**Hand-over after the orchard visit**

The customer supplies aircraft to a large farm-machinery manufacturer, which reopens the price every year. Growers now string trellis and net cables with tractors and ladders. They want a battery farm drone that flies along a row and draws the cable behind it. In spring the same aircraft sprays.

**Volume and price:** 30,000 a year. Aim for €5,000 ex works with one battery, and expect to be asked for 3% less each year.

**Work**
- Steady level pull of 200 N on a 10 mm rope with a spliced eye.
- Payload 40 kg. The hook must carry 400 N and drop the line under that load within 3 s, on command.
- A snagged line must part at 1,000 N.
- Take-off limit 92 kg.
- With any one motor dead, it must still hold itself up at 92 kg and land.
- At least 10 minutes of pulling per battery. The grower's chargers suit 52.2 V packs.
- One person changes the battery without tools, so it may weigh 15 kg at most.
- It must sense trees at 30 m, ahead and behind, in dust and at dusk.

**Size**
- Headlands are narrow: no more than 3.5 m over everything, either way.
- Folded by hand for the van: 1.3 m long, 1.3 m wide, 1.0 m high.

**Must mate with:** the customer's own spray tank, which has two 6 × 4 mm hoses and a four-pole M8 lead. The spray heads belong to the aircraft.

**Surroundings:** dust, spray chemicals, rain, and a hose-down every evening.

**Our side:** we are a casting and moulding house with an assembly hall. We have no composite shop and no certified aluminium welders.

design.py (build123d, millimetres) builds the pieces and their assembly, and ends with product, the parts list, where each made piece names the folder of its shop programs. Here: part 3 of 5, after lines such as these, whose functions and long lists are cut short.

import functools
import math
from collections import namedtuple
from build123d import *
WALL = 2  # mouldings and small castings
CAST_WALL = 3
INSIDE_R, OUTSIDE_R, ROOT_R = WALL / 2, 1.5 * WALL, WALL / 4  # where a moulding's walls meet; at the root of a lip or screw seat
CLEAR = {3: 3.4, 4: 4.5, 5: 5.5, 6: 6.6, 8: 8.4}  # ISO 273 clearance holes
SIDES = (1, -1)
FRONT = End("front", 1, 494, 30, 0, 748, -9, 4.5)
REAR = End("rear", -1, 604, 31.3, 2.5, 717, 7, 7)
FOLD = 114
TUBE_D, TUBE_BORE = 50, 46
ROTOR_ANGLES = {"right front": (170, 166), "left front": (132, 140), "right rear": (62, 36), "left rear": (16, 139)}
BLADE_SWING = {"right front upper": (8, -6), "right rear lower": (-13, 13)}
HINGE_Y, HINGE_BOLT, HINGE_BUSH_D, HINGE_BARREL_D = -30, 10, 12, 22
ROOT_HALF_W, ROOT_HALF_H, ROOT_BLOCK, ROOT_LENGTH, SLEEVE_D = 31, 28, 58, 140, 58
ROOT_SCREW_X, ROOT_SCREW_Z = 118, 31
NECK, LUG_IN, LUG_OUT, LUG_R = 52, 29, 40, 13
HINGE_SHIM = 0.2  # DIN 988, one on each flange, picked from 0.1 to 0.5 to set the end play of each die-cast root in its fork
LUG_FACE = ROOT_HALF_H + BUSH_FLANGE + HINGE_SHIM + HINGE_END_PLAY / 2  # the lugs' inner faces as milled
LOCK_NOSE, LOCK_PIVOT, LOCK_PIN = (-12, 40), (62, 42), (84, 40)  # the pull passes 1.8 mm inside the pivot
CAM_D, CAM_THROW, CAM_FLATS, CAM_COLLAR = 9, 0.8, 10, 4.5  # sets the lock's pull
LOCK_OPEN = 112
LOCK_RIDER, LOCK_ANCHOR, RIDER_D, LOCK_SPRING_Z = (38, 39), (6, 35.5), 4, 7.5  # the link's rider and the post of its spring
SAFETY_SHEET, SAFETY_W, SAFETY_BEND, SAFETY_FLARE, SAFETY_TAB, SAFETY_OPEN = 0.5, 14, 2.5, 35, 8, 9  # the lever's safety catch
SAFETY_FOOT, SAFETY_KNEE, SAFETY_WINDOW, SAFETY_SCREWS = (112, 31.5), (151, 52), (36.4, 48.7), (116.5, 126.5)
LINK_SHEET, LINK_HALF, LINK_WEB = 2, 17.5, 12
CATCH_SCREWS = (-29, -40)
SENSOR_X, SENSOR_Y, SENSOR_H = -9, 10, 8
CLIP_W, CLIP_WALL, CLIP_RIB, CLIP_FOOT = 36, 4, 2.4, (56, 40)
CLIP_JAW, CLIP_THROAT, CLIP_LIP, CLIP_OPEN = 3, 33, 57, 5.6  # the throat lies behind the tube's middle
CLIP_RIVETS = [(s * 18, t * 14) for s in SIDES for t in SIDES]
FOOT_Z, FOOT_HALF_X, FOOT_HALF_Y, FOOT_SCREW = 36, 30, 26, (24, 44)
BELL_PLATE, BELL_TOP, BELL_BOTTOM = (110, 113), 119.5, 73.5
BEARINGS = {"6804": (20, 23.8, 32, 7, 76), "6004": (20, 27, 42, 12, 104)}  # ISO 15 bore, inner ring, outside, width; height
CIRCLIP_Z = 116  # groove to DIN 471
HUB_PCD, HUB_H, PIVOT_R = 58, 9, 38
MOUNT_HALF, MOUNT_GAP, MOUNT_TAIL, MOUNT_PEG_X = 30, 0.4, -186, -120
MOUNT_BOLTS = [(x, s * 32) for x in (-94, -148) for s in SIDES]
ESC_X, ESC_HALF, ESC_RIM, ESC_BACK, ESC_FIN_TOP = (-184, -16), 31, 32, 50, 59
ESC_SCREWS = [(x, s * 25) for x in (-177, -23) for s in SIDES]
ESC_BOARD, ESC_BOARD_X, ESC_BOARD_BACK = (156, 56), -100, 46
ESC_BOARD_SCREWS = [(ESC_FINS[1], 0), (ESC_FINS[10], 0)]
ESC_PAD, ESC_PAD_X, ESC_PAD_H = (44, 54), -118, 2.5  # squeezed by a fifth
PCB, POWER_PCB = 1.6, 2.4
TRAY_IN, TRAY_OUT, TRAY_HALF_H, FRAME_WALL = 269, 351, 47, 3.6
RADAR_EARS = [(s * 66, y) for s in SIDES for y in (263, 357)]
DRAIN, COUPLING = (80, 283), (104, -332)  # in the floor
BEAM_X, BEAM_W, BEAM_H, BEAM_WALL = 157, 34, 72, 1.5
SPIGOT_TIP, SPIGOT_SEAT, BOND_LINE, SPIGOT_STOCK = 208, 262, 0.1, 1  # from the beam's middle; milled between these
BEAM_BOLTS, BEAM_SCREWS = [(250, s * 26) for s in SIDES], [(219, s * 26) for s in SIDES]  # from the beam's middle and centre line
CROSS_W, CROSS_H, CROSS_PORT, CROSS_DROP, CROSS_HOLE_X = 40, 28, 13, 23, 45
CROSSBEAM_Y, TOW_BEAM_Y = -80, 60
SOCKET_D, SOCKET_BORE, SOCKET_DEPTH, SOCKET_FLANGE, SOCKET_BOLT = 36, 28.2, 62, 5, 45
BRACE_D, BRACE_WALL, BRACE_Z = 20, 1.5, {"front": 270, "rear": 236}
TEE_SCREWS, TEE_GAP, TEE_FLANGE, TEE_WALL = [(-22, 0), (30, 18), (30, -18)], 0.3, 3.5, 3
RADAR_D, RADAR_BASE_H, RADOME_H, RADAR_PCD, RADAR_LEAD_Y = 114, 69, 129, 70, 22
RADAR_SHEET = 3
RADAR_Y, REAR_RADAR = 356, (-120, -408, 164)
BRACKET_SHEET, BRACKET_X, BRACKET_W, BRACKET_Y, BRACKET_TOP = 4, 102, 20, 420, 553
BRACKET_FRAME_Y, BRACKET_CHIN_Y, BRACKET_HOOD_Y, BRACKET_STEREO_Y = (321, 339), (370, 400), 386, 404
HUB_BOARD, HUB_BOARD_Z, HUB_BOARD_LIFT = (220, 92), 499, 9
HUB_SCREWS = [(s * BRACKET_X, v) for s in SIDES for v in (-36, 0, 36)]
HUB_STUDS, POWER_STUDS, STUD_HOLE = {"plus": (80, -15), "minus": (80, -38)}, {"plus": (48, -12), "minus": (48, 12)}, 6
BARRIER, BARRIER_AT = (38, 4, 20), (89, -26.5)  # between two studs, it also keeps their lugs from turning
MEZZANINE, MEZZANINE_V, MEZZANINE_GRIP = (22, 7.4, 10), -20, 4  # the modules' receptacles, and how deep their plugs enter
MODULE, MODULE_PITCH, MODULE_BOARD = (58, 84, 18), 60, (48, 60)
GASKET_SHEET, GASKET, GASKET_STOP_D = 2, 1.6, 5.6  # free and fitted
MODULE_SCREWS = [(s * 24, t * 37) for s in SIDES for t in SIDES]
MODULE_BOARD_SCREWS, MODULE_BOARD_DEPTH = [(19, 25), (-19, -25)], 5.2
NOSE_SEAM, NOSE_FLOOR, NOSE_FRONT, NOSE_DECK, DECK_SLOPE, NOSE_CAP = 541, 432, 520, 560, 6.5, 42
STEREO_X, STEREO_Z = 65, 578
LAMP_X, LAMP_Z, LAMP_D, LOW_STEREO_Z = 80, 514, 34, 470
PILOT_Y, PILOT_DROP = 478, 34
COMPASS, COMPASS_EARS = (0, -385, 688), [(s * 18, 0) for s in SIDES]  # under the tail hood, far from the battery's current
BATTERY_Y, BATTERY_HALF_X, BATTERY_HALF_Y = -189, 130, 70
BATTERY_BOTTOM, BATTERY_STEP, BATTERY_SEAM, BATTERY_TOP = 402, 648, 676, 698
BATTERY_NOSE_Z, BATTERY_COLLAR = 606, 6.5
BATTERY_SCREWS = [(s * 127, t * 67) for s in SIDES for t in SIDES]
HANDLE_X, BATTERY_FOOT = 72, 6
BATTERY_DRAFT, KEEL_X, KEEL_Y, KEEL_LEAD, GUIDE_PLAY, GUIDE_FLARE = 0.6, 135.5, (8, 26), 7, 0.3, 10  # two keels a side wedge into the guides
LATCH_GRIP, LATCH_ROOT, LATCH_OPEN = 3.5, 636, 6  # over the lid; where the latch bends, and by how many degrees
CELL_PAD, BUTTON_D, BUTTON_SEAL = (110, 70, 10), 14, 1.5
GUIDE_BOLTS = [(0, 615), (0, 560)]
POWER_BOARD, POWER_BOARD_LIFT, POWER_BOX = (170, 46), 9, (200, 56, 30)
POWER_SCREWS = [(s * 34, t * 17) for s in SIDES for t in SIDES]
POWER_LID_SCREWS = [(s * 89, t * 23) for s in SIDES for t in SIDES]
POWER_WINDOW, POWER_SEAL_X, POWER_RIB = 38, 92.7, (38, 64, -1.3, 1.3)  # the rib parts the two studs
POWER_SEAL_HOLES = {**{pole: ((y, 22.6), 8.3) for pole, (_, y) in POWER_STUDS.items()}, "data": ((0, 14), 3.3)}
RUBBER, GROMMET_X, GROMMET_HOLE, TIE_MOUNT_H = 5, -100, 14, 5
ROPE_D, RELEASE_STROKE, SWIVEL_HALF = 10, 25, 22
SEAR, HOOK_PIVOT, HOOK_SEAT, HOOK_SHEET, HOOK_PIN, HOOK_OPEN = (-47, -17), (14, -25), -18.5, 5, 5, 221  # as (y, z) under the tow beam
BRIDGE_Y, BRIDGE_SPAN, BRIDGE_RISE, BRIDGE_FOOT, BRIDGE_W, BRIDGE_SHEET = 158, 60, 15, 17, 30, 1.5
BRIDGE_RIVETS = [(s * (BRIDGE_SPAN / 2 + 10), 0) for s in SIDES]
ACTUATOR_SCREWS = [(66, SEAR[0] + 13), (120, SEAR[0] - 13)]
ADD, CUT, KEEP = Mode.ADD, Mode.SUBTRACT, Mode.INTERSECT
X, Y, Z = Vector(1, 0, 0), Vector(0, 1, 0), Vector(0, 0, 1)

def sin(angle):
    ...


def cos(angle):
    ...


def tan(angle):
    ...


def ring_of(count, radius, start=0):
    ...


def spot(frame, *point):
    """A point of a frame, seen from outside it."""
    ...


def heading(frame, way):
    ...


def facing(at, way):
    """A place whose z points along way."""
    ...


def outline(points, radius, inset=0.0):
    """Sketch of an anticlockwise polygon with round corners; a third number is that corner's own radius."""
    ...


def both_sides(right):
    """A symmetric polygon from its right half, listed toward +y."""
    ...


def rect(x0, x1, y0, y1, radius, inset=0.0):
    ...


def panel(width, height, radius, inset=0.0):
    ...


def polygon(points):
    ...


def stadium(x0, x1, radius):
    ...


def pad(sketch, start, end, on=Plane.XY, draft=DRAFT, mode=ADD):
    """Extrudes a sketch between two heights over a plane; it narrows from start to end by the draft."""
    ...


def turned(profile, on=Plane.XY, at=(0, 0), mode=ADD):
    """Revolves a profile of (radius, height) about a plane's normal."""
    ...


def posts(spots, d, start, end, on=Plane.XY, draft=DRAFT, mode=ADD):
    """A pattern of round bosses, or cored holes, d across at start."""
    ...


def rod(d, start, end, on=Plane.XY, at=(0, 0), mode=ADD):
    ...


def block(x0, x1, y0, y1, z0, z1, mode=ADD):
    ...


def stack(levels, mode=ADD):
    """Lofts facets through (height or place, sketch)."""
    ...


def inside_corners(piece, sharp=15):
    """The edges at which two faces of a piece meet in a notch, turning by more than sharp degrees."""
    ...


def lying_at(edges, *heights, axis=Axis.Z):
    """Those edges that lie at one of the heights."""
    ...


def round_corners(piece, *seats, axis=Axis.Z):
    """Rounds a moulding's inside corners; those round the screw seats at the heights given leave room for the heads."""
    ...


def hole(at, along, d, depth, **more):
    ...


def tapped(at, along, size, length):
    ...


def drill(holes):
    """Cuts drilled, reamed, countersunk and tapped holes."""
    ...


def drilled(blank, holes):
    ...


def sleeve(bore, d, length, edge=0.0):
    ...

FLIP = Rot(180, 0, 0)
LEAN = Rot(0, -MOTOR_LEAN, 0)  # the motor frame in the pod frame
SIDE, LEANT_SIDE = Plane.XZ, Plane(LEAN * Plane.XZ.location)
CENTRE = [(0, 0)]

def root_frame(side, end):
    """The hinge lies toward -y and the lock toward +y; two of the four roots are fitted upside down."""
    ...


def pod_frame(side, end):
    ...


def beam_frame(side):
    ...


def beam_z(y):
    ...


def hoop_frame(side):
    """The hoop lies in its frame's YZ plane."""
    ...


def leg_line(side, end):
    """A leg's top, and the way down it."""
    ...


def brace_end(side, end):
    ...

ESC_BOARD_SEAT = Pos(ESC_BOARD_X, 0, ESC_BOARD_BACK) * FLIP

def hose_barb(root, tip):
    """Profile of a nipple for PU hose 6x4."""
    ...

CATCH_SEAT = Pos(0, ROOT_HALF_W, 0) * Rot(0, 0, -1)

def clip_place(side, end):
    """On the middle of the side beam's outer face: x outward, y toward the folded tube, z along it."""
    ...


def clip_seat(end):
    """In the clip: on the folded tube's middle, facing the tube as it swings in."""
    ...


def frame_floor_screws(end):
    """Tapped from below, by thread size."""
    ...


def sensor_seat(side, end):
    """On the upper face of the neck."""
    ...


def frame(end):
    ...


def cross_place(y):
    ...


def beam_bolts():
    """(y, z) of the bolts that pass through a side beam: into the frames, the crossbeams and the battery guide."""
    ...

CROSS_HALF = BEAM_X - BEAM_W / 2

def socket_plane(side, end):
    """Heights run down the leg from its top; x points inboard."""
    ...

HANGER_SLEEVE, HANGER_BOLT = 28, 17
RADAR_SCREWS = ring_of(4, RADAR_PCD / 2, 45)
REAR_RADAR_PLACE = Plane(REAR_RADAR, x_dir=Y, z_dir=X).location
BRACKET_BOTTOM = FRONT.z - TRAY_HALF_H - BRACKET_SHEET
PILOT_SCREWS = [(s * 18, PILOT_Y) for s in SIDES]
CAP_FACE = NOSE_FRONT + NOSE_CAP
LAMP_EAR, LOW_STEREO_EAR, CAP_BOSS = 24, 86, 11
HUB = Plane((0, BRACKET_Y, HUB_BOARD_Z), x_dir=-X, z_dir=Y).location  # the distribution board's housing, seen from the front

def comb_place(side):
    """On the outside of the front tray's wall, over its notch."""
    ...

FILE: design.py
def power_room():
    """The box's inside at its rim; the lid's four screw bosses grow out of the long walls."""
    (w, d), (x, y), r = (size / 2 - WALL for size in POWER_BOX[:2]), POWER_LID_SCREWS[0], 3
    corner = [(w, d, 3), (x + r, d), (x + r, y - r, r - 0.2), (x - r, y - r, r - 0.2), (x - r, d)]
    return outline(both_sides([*((p[0], -p[1], *p[2:]) for p in reversed(corner)), *corner]), 1.6)


def make_power_box():
    w, d, h = POWER_BOX
    with BuildPart() as box:
        pad(panel(w, d, 5), h, 0, draft=1)
        fillet(lying_at(box.edges(), 0), OUTSIDE_R)
        pad(power_room(), h, WALL, draft=1, mode=CUT)
        posts(POWER_SCREWS, 7, WALL, POWER_BOARD_LIFT, draft=1)
        round_corners(box)
        for spots, top in ((POWER_SCREWS, POWER_BOARD_LIFT), (POWER_LID_SCREWS, h)):
            posts(spots, 2.35, top, top - 8.2, draft=0.6, mode=CUT)
        posts(POWER_LID_SCREWS, 3.8, 0, h - 10.5, draft=1, mode=CUT)
        pad(panel(w + 20, POWER_WINDOW, 2), h, POWER_BOARD_LIFT, mode=CUT)  # the battery leads leave at both ends
        posts([(s * 76, t * 23) for s in SIDES for t in SIDES], 2.5, WALL, 0, mode=CUT)  # drains
        posts([(s * CROSS_HOLE_X, 0) for s in SIDES], CLEAR[5] + 0.1, WALL, 0, mode=CUT)
    return box.part


SOCKET = (56, 22)  # the battery's blade socket
SOCKET_BLADES = (-18, -9, 9, 18)


def power_ribs(start, end, draft, mode, inset=0.0):
    for s in SIDES:
        pad(rect(s * POWER_RIB[0], s * POWER_RIB[1], *POWER_RIB[2:], 1, inset), start, end, draft=draft, mode=mode)


def make_power_lid():
    """It hugs the socket, and takes a knock off its solder joints."""
    with BuildPart() as lid:
        pad(panel(*POWER_BOX[:2], 5), 0, WALL)
        power_ribs(0, POWER_BOARD_LIFT + POWER_PCB + 0.2 - POWER_BOX[2] - GASKET, 0.6, ADD)
        fillet(inside_corners(lid), ROOT_R)
        posts(POWER_LID_SCREWS, GASKET_STOP_D, 0, -GASKET)
        pad(panel(*SOCKET, 3, -0.2), WALL, 0, mode=CUT)
        posts(POWER_LID_SCREWS, CLEAR[3], WALL, -GASKET, mode=CUT)
    return lid.part


def make_power_gasket():
    """Squeezed onto the box's rim and both seals, and stretched round the socket."""
    with BuildPart() as gasket:
        pad(panel(*POWER_BOX[:2], 5), 0, GASKET_SHEET, draft=0)
        pad(panel(*SOCKET, 3, 0.2), 0, GASKET_SHEET, draft=0, mode=CUT)
        power_ribs(0, GASKET_SHEET, 0, CUT, -ROOT_R)
        posts(POWER_LID_SCREWS, GASKET_STOP_D, 0, GASKET_SHEET, draft=0, mode=CUT)
    return gasket.part


POWER_SEAL = both_sides([(POWER_BOX[1] / 2 - WALL - 0.9, WALL - 0.1), (POWER_BOX[1] / 2 - WALL - 0.4, POWER_BOX[2])])


def power_seal_holes(side):
    """Only the right end passes the data cable."""
    return [at for name, at in POWER_SEAL_HOLES.items() if side > 0 or name in POWER_STUDS]


def power_seal(side):
    with BuildPart() as seal:
        pad(outline(POWER_SEAL, 0.6), 0, RUBBER, draft=0)
        for at, d in power_seal_holes(side):
            rod(d, 0, RUBBER, at=at, mode=CUT)
    return seal.part


POWER_Z = beam_z(CROSSBEAM_Y) - CROSS_DROP + CROSS_H / 2
SOCKET_H, CONTACT_H = BATTERY_NOSE_Z - 1 - POWER_Z - POWER_BOARD_LIFT - POWER_PCB, 22


def make_battery_socket():
    """Each blade has 2 mm of room all round, and a funnel; only the sprung contacts touch it."""
    with BuildPart() as socket:
        pad(panel(*SOCKET, 3), 0, SOCKET_H, draft=0)
        for x in SOCKET_BLADES:
            stack([(Pos(x, 0, SOCKET_H - depth), panel(6, 18, 0.6, -flare)) for depth, flare in ((CONTACT_H + 2, 0), (2, 0), (0, 1.2))], CUT)
    return socket.part


def make_socket_contact():
    """A fork whose two leaves follow the blade."""
    inner = [(1.6, 0.8), (1.6, 8), (0.9, 13), (0.9, 16), (2.3, CONTACT_H)]
    outer = [(2.9, CONTACT_H), (1.5, 16), (1.5, 13), (2.3, 8), (2.3, 0)]
    with BuildPart() as contact:
        pad(polygon(both_sides(inner + outer)), -8, 8, SIDE, draft=0)
    return contact.part


def lens(at, start, end, on):
    rod(16, start, end, on, at)
    rod(10, end, end + math.copysign(1.5, start - end), on, at, CUT)


def make_upper_stereo():
    with BuildPart() as camera:
        pad(rect(-80, 80, 416, 446, 4), BRACKET_TOP, BRACKET_TOP + 10, draft=0)
        for s in SIDES:
            pad(outline([(s * u, v) for u, v in ((70, 418), (94, 397), (110, 397), (110, 412), (76, 440))][::s], 3), BRACKET_TOP, BRACKET_TOP + 3, draft=0)
            block(s * STEREO_X - 6, s * STEREO_X + 6, 430, 444, BRACKET_TOP + 9, STEREO_Z)
            lens((s * STEREO_X, STEREO_Z), -428, -455, SIDE)
            rod(CLEAR[4], BRACKET_TOP, BRACKET_TOP + 3, at=(s * BRACKET_X, BRACKET_STEREO_Y), mode=CUT)
    return camera.part


def make_lower_stereo():
    """z = 0 lies on the cap's bosses, and the lenses look along +z."""
    with BuildPart() as camera:
        pad(panel(156, 22, 4), -8, 6, draft=0)
        pad(panel(2 * LOW_STEREO_EAR + 9, 10, 4), -2, 0, draft=0)
        for s in SIDES:
            lens((s * STEREO_X, 0), 6, CAP_BOSS + 1, Plane.XY)
            rod(3.2, -2, 0, at=(s * LOW_STEREO_EAR, 0), mode=CUT)
    return camera.part


def make_lamp():
    with BuildPart() as lamp:
        rod(LAMP_D, -8, CAP_BOSS + 1)
        fillet(lamp.edges().sort_by(Axis.Z)[-1], 1)
        pad(panel(2 * LAMP_EAR + 9, 10, 4), -2, 0, draft=0)
        posts([(s * LAMP_EAR, 0) for s in SIDES], 3.2, -2, 0, draft=0, mode=CUT)
    return lamp.part


def make_pilot_yoke():
    """Origin on the tilt axis; the drive sits in the thicker cheek."""
    with BuildPart() as yoke:
        pad(rect(-26, 34, -15, 15, 4), PILOT_DROP - 7, PILOT_DROP, draft=0)
        for inner, outer in ((-19.5, -25), (19.5, 33)):
            pad(rect(-13, 13, -13, PILOT_DROP - 1, 12), inner, outer, Plane.YZ, draft=0)
        rod(8.1, -24, 30, Plane.YZ, mode=CUT)
        posts([(x, 0) for x, _ in PILOT_SCREWS], 3, PILOT_DROP, PILOT_DROP - 6.5, draft=0, mode=CUT)
    return yoke.part


def make_pilot_camera():
    with BuildPart() as camera:
        rod(38, -19, 19, Plane.YZ)
        fillet(camera.edges().filter_by(GeomType.CIRCLE), 4)
        rod(8, -23.9, 29.9, Plane.YZ)
        lens((0, 0), -10, -23, SIDE)
    return camera.part


STUD = 9  # length of the antennas' M10 x 0.75 studs


def make_gnss_antenna():
    with BuildPart() as antenna:
        turned([(0, -STUD), (5, -STUD), (5, 0), (19.5, 0), (19, 20), (0, 20)])
        fillet(antenna.edges().sort_by(Axis.Z)[-1], 3)
    return antenna.part


def make_hose_coupling():
    with BuildPart() as coupling:
        turned([(3, -STUD), (5, -STUD), (5, 0), (8, 0), (8, 3), (5, 3), (5, 15), (0, 15), (0, 12), (3, 12)])
        turned(hose_barb(4, 14), Plane((0, 0, 10), z_dir=Y))
        rod(2.5, 0, -14, SIDE, at=(0, 10), mode=CUT)
    return coupling.part


def make_tank_socket():
    """Takes the lead of the tank's pumps and gauges; its cap is on."""
    with BuildPart() as socket:
        turned([(0, -STUD), (5, -STUD), (5, 0), (7.5, 0), (7.5, 2), (6, 2), (6, 9), (5, 10), (0, 10)])
    return socket.part


def make_compass():
    with BuildPart() as compass:
        pad(panel(26, 22, 3), 0, -10, draft=0)
        pad(panel(2 * COMPASS_EARS[0][0] + 9, 10, 4), 0, -2, draft=0)
        posts(COMPASS_EARS, 3.2, 0, -2, draft=0, mode=CUT)
    return compass.part


def make_radio_antenna():
    with BuildPart() as antenna:
        turned([(0, -STUD), (5, -STUD), (5, 0), (9, 0), (9, 14), (7, 20), (5, 112), (3, 115), (0, 115)])
    return antenna.part


# ---------------------------------------------------------------- battery

PLUG_Y = CROSSBEAM_Y - BATTERY_Y
COLLAR_X, COLLAR_Y = BATTERY_HALF_X + BATTERY_COLLAR, BATTERY_HALF_Y + BATTERY_COLLAR
BATTERY_PLAN = both_sides([(COLLAR_X, -COLLAR_Y), (COLLAR_X, COLLAR_Y), (62, COLLAR_Y), (62, PLUG_Y + 28)])
BUTTON = (0, PLUG_Y - 8)
KEEL_HOLLOW = BATTERY_BOTTOM + 16  # the keels' tips are solid below this
HANDLE_FLOOR, HANDLE_LEGS = 660, [(s * HANDLE_X, 0) for s in SIDES]


def taper(z):
    """How far the pack's sides have drawn in at a height."""
    return (BATTERY_STEP - z) * tan(BATTERY_DRAFT)


def battery_skin(inset):
    top, knee, (inner, outer) = BATTERY_STEP + 4, BATTERY_BOTTOM + 24, KEEL_Y
    keel = [(top, 0, 0), (knee, 0, 0), (KEEL_HOLLOW, 2.5, 2.5) if inset > 1 else (BATTERY_BOTTOM + 3, 6, KEEL_LEAD)]
    with BuildPart() as skin:
        pad(outline(BATTERY_PLAN, 8, inset), BATTERY_SEAM, BATTERY_STEP + inset, draft=1)
        pad(panel(2 * BATTERY_HALF_X, 2 * BATTERY_HALF_Y, 15, inset), BATTERY_STEP + 5, BATTERY_BOTTOM + inset, draft=BATTERY_DRAFT)
        pad(rect(-58, 58, 40, PLUG_Y + 24, 8, inset), BATTERY_STEP + 5, BATTERY_NOSE_Z + inset, draft=1)
        posts(CENTRE, 30 - 2 * inset, BATTERY_BOTTOM + inset, BATTERY_BOTTOM - BATTERY_FOOT + inset, draft=5)
        for s in SIDES:
            for t in SIDES:
                stack([(z, rect(s * 120, s * (KEEL_X - dx), t * inner, t * (outer - dy), 1.2, taper(z) + inset)) for z, dx, dy in keel])
                foot = [(s * 96, t * 38), (s * 126, t * 38), (s * 126, t * 66, 11), (s * 96, t * 66)][::s * t]
                pad(outline(foot, 4, inset), BATTERY_BOTTOM + inset, BATTERY_BOTTOM - BATTERY_FOOT + inset, draft=5)
    return skin.part


def make_battery_case():
    with BuildPart() as case:
        add(battery_skin(0))
        add(battery_skin(WALL), mode=CUT)
        chamfer(case.faces().sort_by(Axis.Z)[-1].inner_wires()[0].edges(), ROOT_R)  # leads the lid's lip in, and clears its root
        posts(BATTERY_SCREWS, 7.4, BATTERY_STEP + WALL, BATTERY_SEAM, draft=0.6)
        fillet((corners := inside_corners(case)) - lying_at(corners, KEEL_HOLLOW), INSIDE_R)
        posts(BATTERY_SCREWS, 2.9, BATTERY_SEAM, BATTERY_STEP + WALL, draft=0.55, mode=CUT)
        pad(rect(-24, 24, PLUG_Y - 9, PLUG_Y + 9, 2), BATTERY_NOSE_Z + WALL, BATTERY_NOSE_Z, mode=CUT)
    return case.part


def handle_recess(inset, mode=ADD):
    pad(panel(2 * HANDLE_X + 30, 74, 12, -inset), BATTERY_TOP - inset / 2, HANDLE_FLOOR - inset, draft=3, mode=mode)


def lid_crown(inset, mode=ADD):
    plan = [(*p, 6 if abs(p[0]) < COLLAR_X and p[1] == COLLAR_Y else 26) for p in BATTERY_PLAN]
    stack([(BATTERY_SEAM, outline(plan, 26, 11 + inset)), (BATTERY_TOP - inset, outline(plan, 26, 16 + inset))], mode)


def make_battery_lid():
    """Its lip is bedded in sealant, the handle's screws end blind, and an O-ring seals the button."""
    with BuildPart() as lid:
        pad(outline(BATTERY_PLAN, 8, WALL + 0.2), BATTERY_SEAM, BATTERY_SEAM - 3)
        pad(outline(BATTERY_PLAN, 8, WALL + 1.5), BATTERY_SEAM - 3, BATTERY_SEAM, mode=CUT)
        pad(outline(BATTERY_PLAN, 8), BATTERY_SEAM, BATTERY_SEAM + WALL)
        lid_crown(0)
        lid_crown(WALL, CUT)
        handle_recess(WALL)
        handle_recess(0, CUT)
        fillet(lying_at(lid.edges(), BATTERY_TOP, HANDLE_FLOOR - WALL), OUTSIDE_R)
        posts(HANDLE_LEGS, 7.6, HANDLE_FLOOR - WALL, HANDLE_FLOOR - 13)
        posts([BUTTON], BUTTON_D + 6, BATTERY_TOP - WALL, BATTERY_TOP - 6)
        round_corners(lid, BATTERY_SEAM)
        posts(BATTERY_SCREWS, 3.9, BATTERY_SEAM - 1, BATTERY_SEAM + 3, draft=0, mode=CUT)
        posts(HANDLE_LEGS, 2.9, HANDLE_FLOOR, HANDLE_FLOOR - 11, draft=0.6, mode=CUT)
        posts([BUTTON], BUTTON_D + 1.6 * BUTTON_SEAL, BATTERY_TOP - 6, BATTERY_TOP - WALL, draft=0.5, mode=CUT)
        rod(BUTTON_D + 0.4, BATTERY_TOP - 3, BATTERY_TOP + 1, at=BUTTON, mode=CUT)
    return lid.part


def make_button_seal():
    with BuildPart() as seal:
        Torus((BUTTON_D + BUTTON_SEAL) / 2, BUTTON_SEAL / 2)
    return seal.part


def make_cell_pad():
    """Squeezed between the cells and the case, it keeps the pouches pressed and still."""
    with BuildPart() as foam:
        pad(panel(*CELL_PAD[:2], 5), 0, CELL_PAD[2], draft=0)
    return foam.part


def make_battery_handle():
    under, top = BATTERY_TOP - 4, BATTERY_TOP + 8
    with BuildPart() as handle:
        pad(panel(2 * HANDLE_X + 26, 26, 9), under, top, draft=4)
        fillet(handle.edges().group_by(Axis.Z)[-1], 4)
        pad(panel(2 * HANDLE_X + 26, 26, 9, 3), under, top - 3.5, draft=4, mode=CUT)
        posts(HANDLE_LEGS, 13, top - 3.5, HANDLE_FLOOR, draft=0.6)
        round_corners(handle)
        posts(HANDLE_LEGS, 8.4, top, HANDLE_FLOOR + 3, draft=0.6, mode=CUT)
        posts(HANDLE_LEGS, 4, HANDLE_FLOOR + 3, HANDLE_FLOOR, mode=CUT)
    return handle.part


CELL_TOP = 640


def make_cell_stack():
    """Fourteen pouch cells in series, with the two bus bars to the management unit."""
    floor, thick = BATTERY_BOTTOM + WALL, 17.2
    with BuildPart() as cells:
        block(-7 * thick + 1, 7 * thick - 1, -57, 57, floor, CELL_TOP - 2)
        for k in range(-7, 7):
            pad(rect(k * thick + 0.4, (k + 1) * thick - 0.4, -61, 61, 4), floor, CELL_TOP, draft=0)
        for s in SIDES:
            block(s * 22, s * 42, 45, 74, CELL_TOP, CELL_TOP + 3)
    return cells.part


def make_battery_manager():
    """Switches the pack and carries its plug blades and power button."""
    floor = BATTERY_NOSE_Z + WALL
    with BuildPart() as unit:
        pad(rect(-52, 52, 74, PLUG_Y + 19, 5), floor, BATTERY_SEAM - 2, draft=0)
        rod(BUTTON_D, BATTERY_SEAM - 2, BATTERY_TOP + 1, at=BUTTON)
        rod(BUTTON_D + 2, BATTERY_SEAM - 2, BATTERY_TOP - WALL - 2, at=BUTTON)
        for x in SOCKET_BLADES:
            rows = [(BATTERY_NOSE_Z - 17, 0.4, 5.5), (BATTERY_NOSE_Z - 14, 1, 7), (floor, 1, 7)]
            stack([(Pos(x, PLUG_Y, z), polygon([(-u, -v), (u, -v), (u, v), (-u, v)])) for z, u, v in rows])
    return unit.part


GUIDE_HALF, GUIDE_TOP, LATCH_HALF, LATCH_Z = 30, 630, 11, BATTERY_SEAM + WALL + 0.1
LATCH_TAB = [(LATCH_Z + 14, 0), (LATCH_Z + 28, 7)]  # height, and how far it flares

def make_battery_guide():
    """For the right side: flared rails that close on the pack's keels, a ledge under it, and a square latch over its lid.
    The hands that lift the pack push the latches' tabs outward with their thumbs."""
    back, bottom, knee, wide = CROSS_HALF, BATTERY_BOTTOM - 4, GUIDE_TOP - 28, GUIDE_HALF + GUIDE_FLARE
    edge = [(GUIDE_HALF, bottom), (GUIDE_HALF, knee - 2), (wide, GUIDE_TOP - 2), (wide, GUIDE_TOP + 3), (LATCH_HALF, LATCH_ROOT), (LATCH_HALF, LATCH_TAB[0][0] + 0.1, 0.6)]
    rail = [(KEEL_Y[1] + GUIDE_PLAY - taper(z) + flare, z) for z, flare in ((bottom + 2, 0), (knee, 0), (GUIDE_TOP, GUIDE_FLARE))]
    wedge = [(back - 2, bottom + 2), (back - 2, GUIDE_TOP), *((KEEL_X + GUIDE_PLAY - taper(z), z) for z in (knee, bottom + 2))]
    with BuildPart() as wedges:  # behind the keels
        block(back - 3, back - 1, -20, 20, bottom, GUIDE_TOP)
        for s in SIDES:
            pad(rect(s * 15.3, s * 17.7, bottom + 2, knee + 10, 1), back - 3, back - 8, Plane.YZ, draft=1)
        fillet(inside_corners(wedges), ROOT_R)
        pad(polygon(wedge), -19, 19, SIDE, 0, KEEP)
    with BuildPart() as guide:
        for s in SIDES:
            pad(outline([*((s * (y + 2.7), z) for y, z in rail), *((s * y, z) for y, z in reversed(rail))][::s], 0.8), back - 3, BATTERY_HALF_X - 3, Plane.YZ, draft=0.6)
        pad(polygon([(100, bottom), *((BATTERY_HALF_X + 0.6 - taper(z), z) for z in (bottom, LATCH_Z)), (100, LATCH_Z)]), -50, 50, SIDE, 0, CUT)
        pad(outline(both_sides(edge), 3), back, back - 3, Plane.YZ)
        pad(rect(0.6 - GUIDE_HALF, GUIDE_HALF - 0.6, bottom + 0.3, BATTERY_BOTTOM + 0.1, 1.5), back - 3, BATTERY_HALF_X - 18, Plane.YZ, draft=0.6)
        roots = inside_corners(guide).filter_by_position(Axis.Z, BATTERY_BOTTOM, LATCH_Z)
        ledge_ends = [e for e in roots if e.center().Z < BATTERY_BOTTOM + 1 and abs(e.center().Y) > KEEL_Y[1]]
        fillet(roots - ledge_ends, ROOT_R)
        add(wedges.part)
        stack([(Plane.YZ.offset(back - 3).location, rect(-9, 9, LATCH_Z, LATCH_Z + 12, 0.6)),
               (Plane.YZ.offset(COLLAR_X - LATCH_GRIP).location, rect(-8.8, 8.8, LATCH_Z + 0.04, LATCH_Z + 2, 0.6))])
        fillet(inside_corners(guide).filter_by_position(Axis.Z, LATCH_Z - 1, BATTERY_TOP + 20), ROOT_R)
        stack([(z, rect(back - 3 + flare, back + flare, 1 - LATCH_HALF, LATCH_HALF - 1, 0.6)) for z, flare in LATCH_TAB])
        posts(GUIDE_BOLTS, CLEAR[5] + 0.2, back - 3, back, Plane.YZ, mode=CUT)
    return guide.part


# ---------------------------------------------------------------- tow kit

FORK_HALF = 9


@functools.cache
def release_fork_casting():
    """Hangs under the tow beam. The hook turns in the front pair of lugs, and the bolt slides through the rear pair."""
    gap = HOOK_SHEET / 2 + 0.3
    with BuildPart() as fork:
        pad(outline([(-54, -19), (-14, SEAR[0] - 19), (128, SEAR[0] - 19), (128, SEAR[0] + 19), (54, 32), (-54, 32)], 6), 0, -4)
        for s in SIDES:
            for (y, z), behind, ahead, eye in ((SEAR, 13, 13, 8.5), (HOOK_PIVOT, 8, 16, 7)):
                stack([(-4, rect(s * gap, s * FORK_HALF, y - behind, y + ahead, 2)), (z - eye, rect(s * (gap + 0.6), s * (FORK_HALF - 0.6), y - eye, y + eye, 2))])
    return fork.part


def release_fork_holes():
    return [hole((FORK_HALF, *SEAR), -X, 7.8, 2 * FORK_HALF + 1, ream=8.1), hole((FORK_HALF, *HOOK_PIVOT), -X, HOOK_PIN - 0.2, 2 * FORK_HALF + 1, ream=HOOK_PIN),
            *(hole((s * CROSS_HOLE_X, 0, 0), -Z, CLEAR[5], 5) for s in SIDES),
            *(tapped((*at, 0), -Z, 3, 5) for at in ACTUATOR_SCREWS)]


def make_release_fork():
    return drilled(release_fork_casting(), release_fork_holes())


# The line's eye lies in the notch beside the pivot, so the tail presses on the bolt with a fifth of the pull.
HOOK = [(-8, -32, 6), (21, -32, 6), (21, HOOK_SEAT, 6), (-3, HOOK_SEAT, 6), (-16, -5.5, 6),
        (SEAR[0] - 7, -5.5, 2.5), (SEAR[0] - 7, SEAR[1] + 4, 2.5), (SEAR[0] + 8, SEAR[1] + 4, 5)]


def release_hook_holes():
    return [hole((*HOOK_PIVOT, HOOK_SHEET), -Z, HOOK_PIN + 0.1, HOOK_SHEET + 2)]


def make_release_hook():
    with BuildPart() as hook:
        pad(outline(HOOK, 3), 0, HOOK_SHEET, draft=0)
        drill(release_hook_holes())
    return hook.part


def make_hook_pin():
    with BuildPart() as pin:
        rod(HOOK_PIN, -FORK_HALF, FORK_HALF)
        chamfer(pin.edges().filter_by(GeomType.CIRCLE), 0.5)
    return pin.part


def make_release_actuator():
    y, z = SEAR
    with BuildPart() as case:
        pad(rect(y - 8.5, y + 8.5, z - 9, -4, 2), 54, 126, Plane.YZ, draft=0)
        pad(rect(60, 126, y - 17, y + 17, 3), -4, -9, draft=0)
        posts(ACTUATOR_SCREWS, CLEAR[3], -4, -9, draft=0, mode=CUT)
        rod(8.1, 50, 90 + RELEASE_STROKE, Plane.YZ, at=SEAR, mode=CUT)
    return case.part


def make_release_bolt():
    with BuildPart() as bolt:
        turned([(0, -FORK_HALF - 2), (2.5, -FORK_HALF - 2), (4, 1 - FORK_HALF), (4, 90), (0, 90)], Plane.YZ, at=SEAR)
    return bolt.part


def oval_link(length, width, wire):
    with BuildPart() as link:
        with BuildSketch(Plane.YZ):
            with Locations((width / 2, 0)):
                Circle(wire / 2)
        sweep(path=stadium(-length / 2, length / 2, width / 2).outer_wire())
    return link.part


def make_tow_link():
    return oval_link(70, 50, 8)


def make_weak_link():
    with BuildPart() as swivel:
        turned([(0, 0), (6, 0), (7, 1), (7, SWIVEL_HALF - 6), (5, SWIVEL_HALF), (0, SWIVEL_HALF)])
        mirror(about=Plane.XY)
    return swivel.part


def make_cable_bridge():
    """Carries the battery leads over the bridle's turns, and keeps these from sliding along the beam."""
    t, half, top = BRIDGE_SHEET, BRIDGE_SPAN / 2, BRIDGE_RISE + BRIDGE_SHEET / 2
    right = [(half + BRIDGE_FOOT, t / 2), (half + t / 2, t / 2), (half + t / 2, top)]
    with BuildPart() as bridge:
        with BuildLine(SIDE) as middle:
            FilletPolyline(*both_sides(right), radius=1.5 * t)
        with BuildSketch(Plane((half + BRIDGE_FOOT, 0, t / 2), x_dir=Y, z_dir=X)):
            Rectangle(BRIDGE_W, t)
        sweep(path=middle.wire())
        posts(BRIDGE_RIVETS, 4.1, -1, t + 1, draft=0, mode=CUT)
    return bridge.part


def make_snap_hook():
    return oval_link(110, 42, 10)


# ---------------------------------------------------------------- standard parts

CAP_HEADS = {3: 5.5, 4: 7, 5: 8.5, 6: 10, 10: 16}
BUTTON_HEADS = {3: (5.7, 1.65), 4: (7.6, 2.2), 5: (9.5, 2.75), 8: (14, 4.4)}
TAPPING_HEADS = {2.9: (5.5, 2.4), 3.5: (6.6, 2.9)}
NUTS = {"ISO7040 M5": (5, 8, 4.7, 6.2), "ISO7040 M10": (10, 16, 8.4, 11.4), "ISO4035 M10x0.75": (10, 16, 5, 5)}


def screw(standard, d, length):
    r = d / 2
    if standard == "ISO4762":
        w, h = CAP_HEADS[d] / 2, d
        head = [(r, 0), (w, 0), (w, 0.9 * h), (0.9 * w, h)]
    elif standard == "ISO10642":
        w, h = 1.12 * d, 0
        head = [(r, r - w), (w, 0)]
    else:
        across, h = (TAPPING_HEADS if standard == "TAPPING" else BUTTON_HEADS)[d]
        w = across / 2
        head = [(r, 0), (w, 0), (w, (0.55 if standard == "TAPPING" else 0.2) * h), (0.8 * w, 0.75 * h), (0.5 * w, h)]
    tip = [(0.1 * d, -length), (r, 0.8 * d - length)] if standard == "TAPPING" else [(r - 0.4, -length), (r, 0.4 - length)]
    with BuildPart() as piece:
        turned([(0, -length), *tip, *head, (0, h)])
        with BuildSketch(Plane.XY.offset(h)):
            RegularPolygon(0.42 * w, 6)
        extrude(amount=-0.4 * d, mode=CUT)
    return piece.part


def nut(name):
    d, flats, hexagon, height = NUTS[name]
    with BuildPart() as piece:
        with BuildSketch():
            RegularPolygon(flats / 2, 6, major_radius=False)
        extrude(amount=hexagon)
        rod(0.9 * flats, 0, height)
        rod(d, 0, height, mode=CUT)
    return piece.part


RIVET_GRIP, CLIP_GRIP = 2 * (LINK_HALF + LINK_SHEET), CLIP_WALL - 0.1 + BEAM_WALL


def make_rivet(d):
    head = [(r * d, z * d) for r, z in ((0.5, 0), (0.88, 0), (0.72, 0.3), (0.4, 0.52), (0, 0.6))]
    with BuildPart() as rivet:
        turned([*((r, -RIVET_GRIP - z) for r, z in reversed(head)), *head])
    return rivet.part


def blind_rivet(grip):
    """ISO 15973, 4 mm, as set."""
    with BuildPart() as rivet:
        turned([(0, -grip - 3), (1.8, -grip - 3), (2.8, -grip - 1), (2.8, -grip), (2, -grip), (2, 0), (4, 0), (3, 1), (0, 1.4)])
    return rivet.part


def make_insert():
    with BuildPart() as insert:
        turned([(2, -6), (2.5, -6), (2.5, 0), (2, 0)])
    return insert.part


def bearing_ring(name, inner):
    bore, land, outside, width, _ = BEARINGS[name]
    return sleeve(bore, land, width) if inner else sleeve(land + 0.1, outside, width, 0.3)


def make_circlip():
    with BuildPart() as clip:
        with BuildSketch():
            Circle(12.6)
            Circle(9.5, mode=CUT)
            with Locations((11, 0)):
                Rectangle(8, 3, mode=CUT)
        extrude(amount=1.2)
    return clip.part


# ---------------------------------------------------------------- putting it together

places, bodies = {}, {"frame": []}
joins, joints, stops, followers, drives, limbs, springs = [], [], [], [], [], [], []
HOME = Location()


class Bench:
    """A sub-assembly in its own frame: where each copy lies, on which body, and the steps that put it there."""

    def __init__(self, name, at=HOME, body="frame"):
        self.name, self.at, self.body, self.steps = name, at, body, []

    def place(self, piece, where=HOME, body=None):
        places.setdefault(piece, []).append(self.at * where)
        bodies.setdefault(body or self.body, []).append(name := f"{piece}-{len(places[piece])}")
        return name

    def step(self, names, way, travel):
        self.steps.append({"put": names, "from": heading(self.at, way), "travel": travel} if self.steps else {"put": names})

    def by_path(self, frame, *moves):
        """The last step takes these moves, from its place outward."""
        self.steps[-1] = {"put": self.steps[-1]["put"], "path": [heading(frame, move) for move in moves]}

    def put(self, piece, *where, way=Z, travel=60, body=None, join=None):
        names = [self.place(piece, w, body) for w in where or [HOME]]
        self.step(names, way, travel)
        joins.extend([name, *join] for name in names if join)
        return names if len(names) > 1 else names[0]

    def pour(self, piece, where, on):
        self.steps.append({"put": [resin := self.place(piece, where)], "in_place": "poured"})
        joins.append([resin, on, "glue"])

    def screws(self, piece, seats, travel=30, body=None):
        """Each seat's z points the way its screw or nut comes from."""
        ways = {}
        for seat in seats:
            ways.setdefault(tuple(round(v, 5) for v in heading(seat, Z)), []).append(self.place(piece, seat, body))
        for way, names in ways.items():
            self.step(names, Vector(way), travel)

    def take(self, other, way=Z, travel=80):
        self.steps += [{"group": other.name, "steps": other.steps}, {"put": ["@" + other.name], "from": heading(other.at, way), "travel": travel}]


def seats(spots, height, on=HOME, under=False):
    return [on * Pos(*at, height) * (FLIP if under else HOME) for at in spots]


def hinge(name, on, moves, place, axis=Z, **more):
    joints.append({"name": name, "type": "hinge", "on": on, "moves": moves, "at": place.position, "axis": heading(place, axis), **more})


def limb(name, copy, box, at, axis, angle):
    """A part of a copy that bends; all in the piece's coordinates."""
    place = place_of(copy)
    limbs.append({"name": name, "of": copy, "box": box, "at": spot(place, *at), "axis": heading(place, axis), "range": [0, angle]})


def place_of(copy):
    piece, number = copy.rsplit("-", 1)
    return places[piece][int(number) - 1]


def arm_name(side, end):
    return f"{'right' if side > 0 else 'left'} {end.name}"


ARMS = [(side, end) for end in (FRONT, REAR) for side in SIDES]
LEVELS = {"upper": HOME, "lower": FLIP}
fitted = {}  # copies that the wiring names
line = Bench("aircraft")


def build_frame():
    front = line.put("Front frame")
    back = heading(beam_frame(1), -Y)
    beams = line.put("Side beam", *map(beam_frame, SIDES), way=back, travel=90)
    fitted["frames"] = {FRONT: front, REAR: line.put("Rear frame", way=back, travel=90)}
    joins.extend([beam, casting, "glue"] for beam in beams for casting in fitted["frames"].values())  # epoxy on the milled spigots
    build_couplings()
    line.put("Crossbeam", cross_place(CROSSBEAM_Y), cross_place(TOW_BEAM_Y), way=-Z)
    ends, cross, guide = beam_bolts()
    for s, beam in zip(SIDES, beams):
        hand, outside = arm_name(s, FRONT).split()[0], s * (BEAM_X + BEAM_W / 2)
        rails = line.put("Battery guide", Pos(0, BATTERY_Y, 0) * Rot(0, 0, 90 - 90 * s), way=-s * X, travel=30)
        limb(hand + " battery latch", rails, [[BATTERY_HALF_X, -20, LATCH_ROOT + 3], [CROSS_HALF + 10, 20, LATCH_Z + 30]], (CROSS_HALF - 1.5, 0, LATCH_ROOT), Y, LATCH_OPEN)
        tips = [beam_frame(s) * facing((s * BEAM_W / 2, way * y, z), s * X) for way in SIDES for y, z in BEAM_SCREWS]
        line.screws("Beam crush tube", [facing((s * CROSS_HALF, *at), s * X) for at in cross + guide], 50)
        line.screws("Washer M5", [facing((outside, *at), s * X) for at in cross + guide + ends] + tips)
        line.screws("Cap screw M5x45", [facing((outside + s, *at), s * X) for at in cross], 50)
        line.screws("Cap screw M5x14", [seat * Pos(0, 0, 1) for seat in tips])
        line.screws("Washer M5", [facing((s * CROSS_HALF, *at), -s * X) for at in ends], 15)
        line.screws("Cap screw M5x45", [facing((s * (CROSS_HALF - 1), *at), -s * X) for at in ends], 50)
        line.screws("Cap screw M5x45", [facing((s * (CROSS_HALF - 3), *at), -s * X) for at in guide], 50)
        line.screws("Lock nut M5", [facing((outside + s, *at), s * X) for at in guide + ends], 15)
        for end in (FRONT, REAR):
            fitted[arm_name(s, end) + " clip"] = line.put(end.name.capitalize() + " clip", clip_place(s, end), way=s * X, travel=20)
            line.screws("Clip rivet", seats(CLIP_RIVETS, CLIP_GRIP - BEAM_WALL, clip_place(s, end) * Plane.YZ.location), 15)
        inner = Plane((-s * BEAM_W / 2, 0, 0), x_dir=Y, z_dir=-s * X).location
        over = beam_frame(s) * Pos(0, BRIDGE_Y, 0) * inner
        bridge = line.put("Cable bridge", over, way=-s * X, travel=20)
        line.screws("Bridge rivet", seats(BRIDGE_RIVETS, BRIDGE_SHEET, over), 15)
        fitted[hand + " ties"] = [*line.put("Tie mount", *(beam_frame(s) * Pos(0, y, 14) * inner for y in (-10, 60)), way=-s * X, travel=20, join=(beam, "glue")),
                                  line.put("Tie mount", over * Pos(0, 0, BRIDGE_RISE + BRIDGE_SHEET), way=-s * X, travel=20, join=(bridge, "glue"))]
        wall = Pos(0, -TRAY_IN - FRAME_WALL, REAR.z + TRAY_HALF_H) * Rot(-1, 0, 0) * SIDE.location
        fitted[hand + " rear tie"], fitted[hand + " frame tie"] = line.put("Tie mount", wall * Pos(s * 72, -58), wall * Pos(s * 112, -16), way=-Y, travel=20,
                                                                           join=("Rear frame-1", "glue"))
        line.by_path(HOME, -20 * Y, 100 * Z)


def build_couplings():
    spots, floor = [(s * COUPLING[0], COUPLING[1]) for s in SIDES], REAR.z - TRAY_HALF_H
    line.put("Radar grommet", Pos(-DRAIN[0], -DRAIN[1], floor), way=-Z, join=("Rear frame-1", "press"))
    line.screws("Hose coupling", seats(spots, floor + FRAME_WALL))
    line.screws("Thin nut M10", seats(spots, floor, under=True))


def build_radar(name, at, carrier, where, sheet):
    radar = Bench(name, at)
    base = radar.put("Radar base")
    fitted[name] = radar.put("Radar core", travel=90)
    plate = radar.put(carrier, where, way=-Z)
    radar.put("Radar grommet", Pos(0, RADAR_LEAD_Y, -sheet), way=-Z, join=(plate, "press"))
    radar.screws("Cap screw M4x22", seats(RADAR_SCREWS, -sheet, under=True))
    radar.put("Radome", Pos(0, 0, RADAR_BASE_H), travel=140, join=(base, "glue"))
    return radar


def build_landing_gear():
    for side in SIDES:
        gear = Bench(f"{'right' if side > 0 else 'left'} gear")
        gear.put("Landing hoop", hoop_frame(side))
        for end in (FRONT, REAR):
            leg = socket_plane(side, end)
            gear.put("Socket " + arm_name(side, end), way=-leg.z_dir, travel=70)
            for piece, s in (("Cap screw M5x45", side * end.way), ("Lock nut M5", -side * end.way)):
                gear.screws(piece, [leg.location * facing((0, s * (SOCKET_D / 2 + 0.04), SOCKET_BOLT), s * Y)], 50)
        line.take(gear, -Z)
    for end in (FRONT, REAR):
        line.screws("Cap screw M5x14", seats(frame_floor_screws(end)[5], end.z - TRAY_HALF_H - SOCKET_FLANGE, under=True), 16)
        middle = Pos(0, brace_end(1, end).Y, BRACE_Z[end.name])
        if end is FRONT:
            line.put("Front brace", middle, way=Y)
        else:
            rear = Bench("rear brace")
            rear.put("Rear brace", middle)
            rear.take(build_radar("rear radar", REAR_RADAR_PLACE, "Radar hanger", HOME, CAST_WALL), -Z, 90)
            for piece, s in (("Cap screw M5x35", -1), ("Lock nut M5", 1)):
                rear.screws(piece, [middle * facing((REAR_RADAR[0] - HANGER_BOLT, s * (BRACE_D / 2 + 3.58), 0), s * Y)], 40)
            line.take(rear, -Y)
        for side in SIDES:
            normal = (-side * X).cross(-leg_line(side, end)[1]).normalized()
            tee = Plane(brace_end(side, end), x_dir=-side * X, z_dir=normal).location
            for piece, way in (("Tee saddle", -normal), ("Tee cap", normal)):
                half = line.put(piece, tee, way=way, travel=30, join=(f"Landing hoop-{SIDES.index(side) + 1}", "clamp"))
                joins.append([half, f"{end.name.capitalize()} brace-1", "clamp"])
            line.screws("Tapping screw 3.5x13", seats(TEE_SCREWS, TEE_FLANGE, tee), 80)


def rotor_frame(side, end, level):
    motor = pod_frame(side, end) * LEAN * LEVELS[level]
    angle = ROTOR_ANGLES[arm_name(side, end)][level == "lower"]
    way = heading(motor.inverse(), Vector(cos(angle), sin(angle), 0))
    return motor * Rot(0, 0, math.degrees(math.atan2(way.Y, way.X)))


def rotor_hand(side, end, level):
    return side * end.way * (1 if level == "upper" else -1)


def build_motor(side, end, level):
    arm, name = arm_name(side, end) + " arm", f"{arm_name(side, end)} {level}"
    rotor = name + " rotor"
    motor = Bench(name + " motor", pod_frame(side, end) * LEAN * LEVELS[level], arm)
    base = motor.put("Motor base")
    fitted[name + " spindle"] = motor.put("Stalk spindle" if (end, level) == (REAR, "lower") else "Spindle", way=-Z, travel=170, join=(base, "press"))
    stator = fitted[name + " stator"] = motor.put("Stator", travel=140, join=(base, "glue"))
    bell = Bench(name + " bell", rotor_frame(side, end, level), rotor)
    cup = bell.put("Bell")
    ring = bell.put("Magnet ring", way=-Z, join=(cup, "glue"))
    for size, (*_, width, z) in BEARINGS.items():
        rings = [bell.place(f"Bearing {size} outer", Pos(0, 0, z)), bell.place(f"Bearing {size} inner", Pos(0, 0, z), arm)]
        bell.step(rings, Z, 60)
        joins.append([rings[0], cup, "press"])
        if size == "6804":
            bell.put("Bearing spacer", Pos(0, 0, z + width), body=arm)
    motor.take(bell, travel=150)
    motor.put("Circlip", Pos(0, 0, CIRCLIP_Z + 0.05), travel=100, join=(fitted[name + " spindle"], "snap"))
    turn = motor.at.inverse() * bell.at
    motor.put("Cooling disc", turn, travel=100, body=rotor)
    motor.put("Prop hub", turn * Pos(0, 0, BELL_TOP), travel=100, body=rotor)
    motor.screws("Countersunk screw M5x20", seats(ring_of(4, HUB_PCD / 2, 45), BELL_TOP + HUB_H, turn), body=rotor)
    hinge(rotor, arm, rotor, motor.at * Pos(0, 0, BEARINGS["6004"][4]), Z if level == "upper" else -Z)
    drives.append({"joint": rotor, "by": [stator, ring], "rated": 9, "peak": 19, "speed": 2000 * 6})
    return motor


def esc_frame(side, end, level):
    return pod_frame(side, end) * LEVELS[level] * SIDE.location


def build_esc(side, end, level):
    name = f"{arm_name(side, end)} {level} controller"
    esc = Bench(name, esc_frame(side, end, level), arm_name(side, end) + " arm")
    case = esc.put("ESC case")
    esc.put("Thermal pad", Pos(ESC_PAD_X, 0, (ESC_BOARD_BACK + ESC_BACK - WALL - ESC_PAD_H) / 2), way=-Z, join=(case, "glue"))
    fitted[name] = esc.put("ESC board", ESC_BOARD_SEAT, way=-Z)
    esc.screws("Button screw M3x8", seats(ESC_BOARD_SCREWS, ESC_BOARD_BACK - PCB, under=True))
    esc.put("ESC cover", way=-Z, join=(case, "glue"))
    esc.pour("ESC potting", HOME, fitted[name])
    esc.put("ESC lens", join=(case, "glue"))
    return esc


def build_arm(side, end):
    name, root, up = arm_name(side, end), root_frame(side, end), side * end.way
    arm = Bench(name + " arm", pod_frame(side, end), name + " arm")
    at_root = arm.at.inverse() * root
    fitting = arm.put("Arm root", at_root)
    for turn in LEVELS.values():
        bush = at_root * Pos(0, HINGE_Y, 0) * turn * Pos(0, 0, ROOT_HALF_H)
        arm.put("Hinge bush", bush, way=heading(bush, Z), join=(fitting, "press"))
    tube = arm.put(end.name.capitalize() + " tube", way=X, travel=100, join=(fitting, "glue"))
    arm.screws("Button screw M5x8", [at_root * turn * Pos(ROOT_SCREW_X, 0, ROOT_SCREW_Z) for turn in LEVELS.values()])
    # The grommet is slit, and goes round the laid bundle
    fitted[name + " grommet"] = arm.put("Tube grommet", facing((GROMMET_X, 0, 0), X), way=X, join=(tube, "press"))
    arm.put("Mount left", way=Y, join=(tube, "clamp"))
    arm.put("Mount right", way=-Y, join=(tube, "clamp"))
    arm.screws("Cap screw M5x18", seats(MOUNT_BOLTS, 9, SIDE.location))
    faces = [turn * SIDE.location for turn in LEVELS.values()]
    for level in LEVELS:
        arm.take(build_motor(side, end, level))
    for face in faces:
        arm.screws("Cap screw M6x14", seats([(s * FOOT_SCREW[0], t * FOOT_SCREW[1]) for s in SIDES for t in SIDES], MOUNT_HALF, LEAN * face))
    for level, face in zip(LEVELS, faces):  # each controller is plugged before it is seated
        arm.take(build_esc(side, end, level))
        arm.screws("Cap screw M3x30", seats(ESC_SCREWS[:2], ESC_BACK + WALL, face), 40)
        arm.screws("Cap screw M3x25", seats(ESC_SCREWS[2:], ESC_BACK, face), 40)
    line.take(arm, X, 40)
    pivot = root * Pos(0, HINGE_Y, 0) * (HOME if up > 0 else FLIP)
    line.put("Hinge shim", *(pivot * turn * Pos(0, 0, LUG_FACE - HINGE_SHIM) for turn in LEVELS.values()), way=heading(root, -Y), travel=30)
    line.screws("Hinge bolt", [pivot * Pos(0, 0, LUG_OUT)], 90)
    line.screws("Lock nut M10", [pivot * FLIP * Pos(0, 0, LUG_OUT)])

    frame = fitted["frames"][end]
    catch = line.put("Lock catch", root * CATCH_SEAT, way=heading(root, Y), travel=20)
    line.screws("Countersunk screw M4x10", [root * CATCH_SEAT * facing((x, 4, 0), Y) for x in CATCH_SCREWS], 15)
    line.put("Sensor grommet", sensor_seat(side, end) * facing((0.8 - NECK - SENSOR_X, 0, 6), X), way=heading(sensor_seat(side, end), X), travel=20,
             join=(frame, "press"))
    fitted[name + " sensor"] = line.put("Arm sensor", sensor_seat(side, end) * (HOME if up > 0 else Pos(0, 0, SENSOR_H) * FLIP), travel=30)
    line.screws("Button screw M3x12", [sensor_seat(side, end) * Pos(0, 0, SENSOR_H)])
    safety = line.put("Safety catch", root, way=heading(root, Y), travel=20, body=arm.body)
    line.screws("Button screw M3x6", [root * facing((x, SAFETY_FOOT[1] + SAFETY_SHEET, 0), Y) for x in SAFETY_SCREWS], 15, arm.body)
    pull = Vector(LOCK_RIDER) - Vector(LOCK_ANCHOR)
    anchor = root * Plane(LOCK_ANCHOR, x_dir=pull, z_dir=up * Z).location
    line.put("Spring post", anchor, way=heading(anchor, Z), travel=15, body=arm.body, join=(fitting, "press"))
    spring = line.place("Lock spring", anchor * Pos(0, 0, LOCK_SPRING_Z), arm.body)
    line.steps.append({"put": [spring], "in_place": "opened"})
    line.put("Lock insert", root * Pos(*LOCK_PIVOT, -9.4), way=heading(pivot, Z), travel=30, body=name + " lever")
    lever = line.put("Lock lever", root, way=heading(root, Y), travel=30, body=name + " lever")
    line.by_path(root, -2.5 * X, 30 * Y)
    line.screws("Button screw M5x30", [root * Pos(*LOCK_PIVOT, 14)], 35, name + " lever")
    lock = Bench(name + " lock", root, name + " link")
    lock.put("Lock link", Plane(LOCK_NOSE, x_dir=X, z_dir=Y).location, way=Y)
    nose = lock.put("Lock cam", Pos(*LOCK_NOSE) * Pos(0, CAM_THROW), way=-Y)
    lock.screws("Cap screw M5x45", seats([LOCK_NOSE], up * RIVET_GRIP / 2, under=up < 0), 50)
    lock.screws("Lock nut M5", seats([LOCK_NOSE], -up * RIVET_GRIP / 2, under=up > 0))
    line.take(lock)
    line.by_path(root, -2.5 * X, 40 * Y)
    line.screws("Rivet", [root * Pos(*LOCK_PIN, RIVET_GRIP / 2)], 50, name + " link")
    rider = line.put("Rider rivet", root * Pos(*LOCK_RIDER, RIVET_GRIP / 2), way=heading(root, Z), travel=50, body=name + " link")

    hinge(name + " fold", "frame", arm.body, root * Pos(0, HINGE_Y, 0), -Z, range=[0, FOLD], after=ready_to_fold(side, end), holds_by=[nose, catch])
    x, y = SAFETY_KNEE[0], SAFETY_FOOT[1]
    limb(name + " safety", safety, [[x - 1, y + 2, -SAFETY_W], [x + 12, y + 35, SAFETY_W]], (x, y + 1, 0), -Z, SAFETY_OPEN)
    hinge(name + " lock", arm.body, name + " lever", root * Pos(*LOCK_PIVOT), range=[0, LOCK_OPEN], after={name + " safety": SAFETY_OPEN}, holds_by=[safety, lever])
    hinge(name + " link", name + " lever", name + " link", root * Pos(*LOCK_PIN), range=[-LOCK_OPEN, 0])
    followers.extend({"joint": name + " link", "between": pair, "pushed": True} for pair in ([nose, catch], [rider, fitting]))
    springs.append({"copy": spring, "from": [arm.body, spot(root, *LOCK_ANCHOR, up * LOCK_SPRING_Z)], "to": [name + " link", spot(root, *LOCK_RIDER, up * LOCK_SPRING_Z)]})
    for s, jaw in zip(SIDES, (" far jaw", " near jaw")):
        x, y, _ = spot(clip_seat(end).location, 6 - CLIP_THROAT, s * (TUBE_D + CLIP_JAW) / 2)
        limb(name + jaw, fitted[name + " clip"], [[x, y - 15, -CLIP_W], [x + 2 * CLIP_THROAT, y + 15, CLIP_W]], (x, y, 0), s * Z, CLIP_OPEN)
        followers.append({"joint": name + jaw, "between": [name + jaw, tube], "toward": -1})
    stops.extend([{"joint": name + " fold", "at": 0, "between": [fitting, frame]}, *({"joint": name + " lock", "at": at, "between": [lever, fitting]} for at in (0, LOCK_OPEN))])


def swing(side, end, level):
    return BLADE_SWING.get(f"{arm_name(side, end)} {level}", (0, 0))


def stowed():
    """Joint values that lay each pair of blades inboard along its arm; the lower rear pairs point outboard until the arms are in."""
    values = {}
    for side, end in ARMS:
        for level in LEVELS:
            name, hand = f"{arm_name(side, end)} {level}", rotor_hand(side, end, level)
            way = heading((pod_frame(side, end) * LEAN).inverse() * rotor_frame(side, end, level), X)
            values[name + " rotor"] = round((180 * ((end, level) != (REAR, "lower")) - 90 * hand - math.degrees(math.atan2(way.Y, way.X)) + 180) % 360 - 180)
            for k, s in enumerate(SIDES):
                values[f"{name} blade {k + 1}"] = 90 * s * hand - swing(side, end, level)[k]
    return values


def ready_to_fold(side, end):
    """The front arm folds first, and passes under the rear one."""
    first = {f"{arm_name(side, FRONT)} lock": LOCK_OPEN, f"{arm_name(side, FRONT)} fold": FOLD} if end is REAR else {}
    return {**stowed(), **first, f"{arm_name(side, end)} lock": LOCK_OPEN}


def build_electronics():
    hub = Bench("distribution unit", HUB)
    hub.put("Board housing")
    slots = {"Radio board": -MODULE_PITCH, "Avionics board": 0, "Spray board": MODULE_PITCH}
    card = Bench("distribution board", HUB * Pos(0, 0, HUB_BOARD_LIFT))
    main = card.put("Distribution board")
    card.put("Module receptacle", *seats([(x, MEZZANINE_V) for x in slots.values()], 0, under=True), way=-Z, join=(main, "solder"))
    card.put("Stud barrier", *(Pos(*at, POWER_PCB + BOND_LINE) * SIDE.location for at in both_sides([BARRIER_AT])), join=(main, "glue"))
    hub.take(card)
    hub.pour("Hub potting", Pos(0, 0, HUB_BOARD_LIFT + POWER_PCB), main)
    for board, x in slots.items():
        back, face = Pos(x, 0, -GASKET) * Rot(0, 180, 0), Pos(0, 0, MODULE_BOARD_DEPTH + PCB) * Rot(0, 180, 0)
        module, card = Bench(board.lower().replace("board", "module"), HUB * back), Bench(board.lower(), HUB * back * face)
        card.put("Module plug", Pos(0, MEZZANINE_V, PCB), join=(card.put(board), "solder"))
        module.put("Module case")
        module.take(card)
        module.screws("Button screw M3x6", seats(MODULE_BOARD_SCREWS, MODULE_BOARD_DEPTH, under=True))
        hub.put("Module gasket", Pos(x, 0, -(GASKET_SHEET + GASKET) / 2), way=-Z)
        hub.take(module)
        hub.screws("Tapping screw 2.9x25", seats(MODULE_SCREWS, MODULE[2], back))
    line.put("Board bracket", *(Pos(s * BRACKET_X, 0, 0) for s in SIDES), way=Y)
    line.screws("Button screw M4x10", seats(frame_floor_screws(FRONT)[4], BRACKET_BOTTOM, under=True))
    line.take(hub)
    line.screws("Button screw M4x14", seats(HUB_SCREWS, HUB_BOARD_LIFT + POWER_PCB, HUB))
    # Each hole is slit to the edge, and the comb is folded round the laid bundles
    line.put("Cable comb", *map(comb_place, SIDES), travel=100, join=("Front frame-1", "glue"))

    power = Pos(0, CROSSBEAM_Y, POWER_Z)
    bolts = [(s * CROSS_HOLE_X, 0) for s in SIDES]
    line.screws("Crossbeam crush tube", seats(bolts, -CROSS_H, power) + seats(bolts, 0, RELEASE), 40)
    box = line.put("Power box", power)
    for s, hand in zip(SIDES, ("right", "left")):
        line.put("Power seal " + hand, power * Plane.YZ.offset(s * POWER_SEAL_X - RUBBER * (s < 0)).location, join=(box, "glue"))
    line.screws("Button screw M5x40", seats(bolts, WALL, power), 70)
    line.screws("Washer M5", seats(bolts, -CROSS_H, power, under=True) + seats(bolts, CROSS_H, RELEASE))
    line.screws("Lock nut M5", seats(bolts, -CROSS_H - 1, power, under=True))
    socket = Bench("power board", power * Pos(0, 0, POWER_BOARD_LIFT))
    socket.put("Battery socket", Pos(0, 0, POWER_PCB), join=(socket.put("Power board"), "solder"))
    socket.steps[-1]["put"] += [socket.place("Socket contact", Pos(x, 0, POWER_PCB + SOCKET_H - CONTACT_H - 2)) for x in SOCKET_BLADES]
    line.take(socket)
    line.screws("Tapping screw 2.9x9.5", seats(POWER_SCREWS, POWER_PCB, socket.at))

    release = Bench("release", RELEASE)
    fork = release.put("Release fork")
    hook = release.put("Release hook", Plane.YZ.offset(-HOOK_SHEET / 2).location, way=-Z, body="release hook")
    release.put("Hook pin", Plane.YZ.location * Pos(*HOOK_PIVOT), way=-X, travel=25, join=(fork, "press"))
    line.take(release, -Z)
    line.screws("Button screw M5x40", seats(bolts, CROSS_H + 1, RELEASE), 50)
    line.screws("Lock nut M5", seats(bolts, -4, RELEASE, under=True))
    parts = [line.place("Release actuator", RELEASE), line.place("Release bolt", RELEASE, "release bolt")]
    line.step(parts, X, 40)
    line.screws("Button screw M3x8", seats(ACTUATOR_SCREWS, -9, RELEASE, under=True))
    joints.append({"name": "tow release", "type": "slide", "on": "frame", "moves": "release bolt", "at": spot(RELEASE, 0, *SEAR), "axis": X, "range": [0, RELEASE_STROKE]})
    drives.append({"joint": "tow release", "by": parts, "rated": 150, "peak": 200, "speed": 8})
    hinge("tow hook", "frame", "release hook", RELEASE * Pos(0, *HOOK_PIVOT), X, range=[0, HOOK_OPEN], after={"tow release": RELEASE_STROKE}, holds_by=[parts[1], hook])
    stops.append({"joint": "tow hook", "at": HOOK_OPEN, "between": [hook, fork]})

    line.put("Upper stereo camera")
    line.screws("Button screw M4x6", seats([(s * BRACKET_X, BRACKET_STEREO_Y) for s in SIDES], BRACKET_TOP + 3))
    deck = FRONT.z + TRAY_HALF_H + RADAR_SHEET
    line.take(build_radar("front radar", Pos(0, RADAR_Y, deck), "Radar plate", Pos(0, -RADAR_Y, -RADAR_SHEET), RADAR_SHEET))
    line.screws("Button screw M4x10", seats(RADAR_EARS, deck))


RELEASE = cross_place(TOW_BEAM_Y) * Pos(0, 0, -CROSS_H / 2)
TOW_POINT = spot(RELEASE, 0, 1, HOOK_SEAT)
PILOT = Pos(0, PILOT_Y, NOSE_FLOOR - PILOT_DROP)
ON_CAP = Plane((0, CAP_FACE - CAP_BOSS, 0), x_dir=-X, z_dir=Y).location
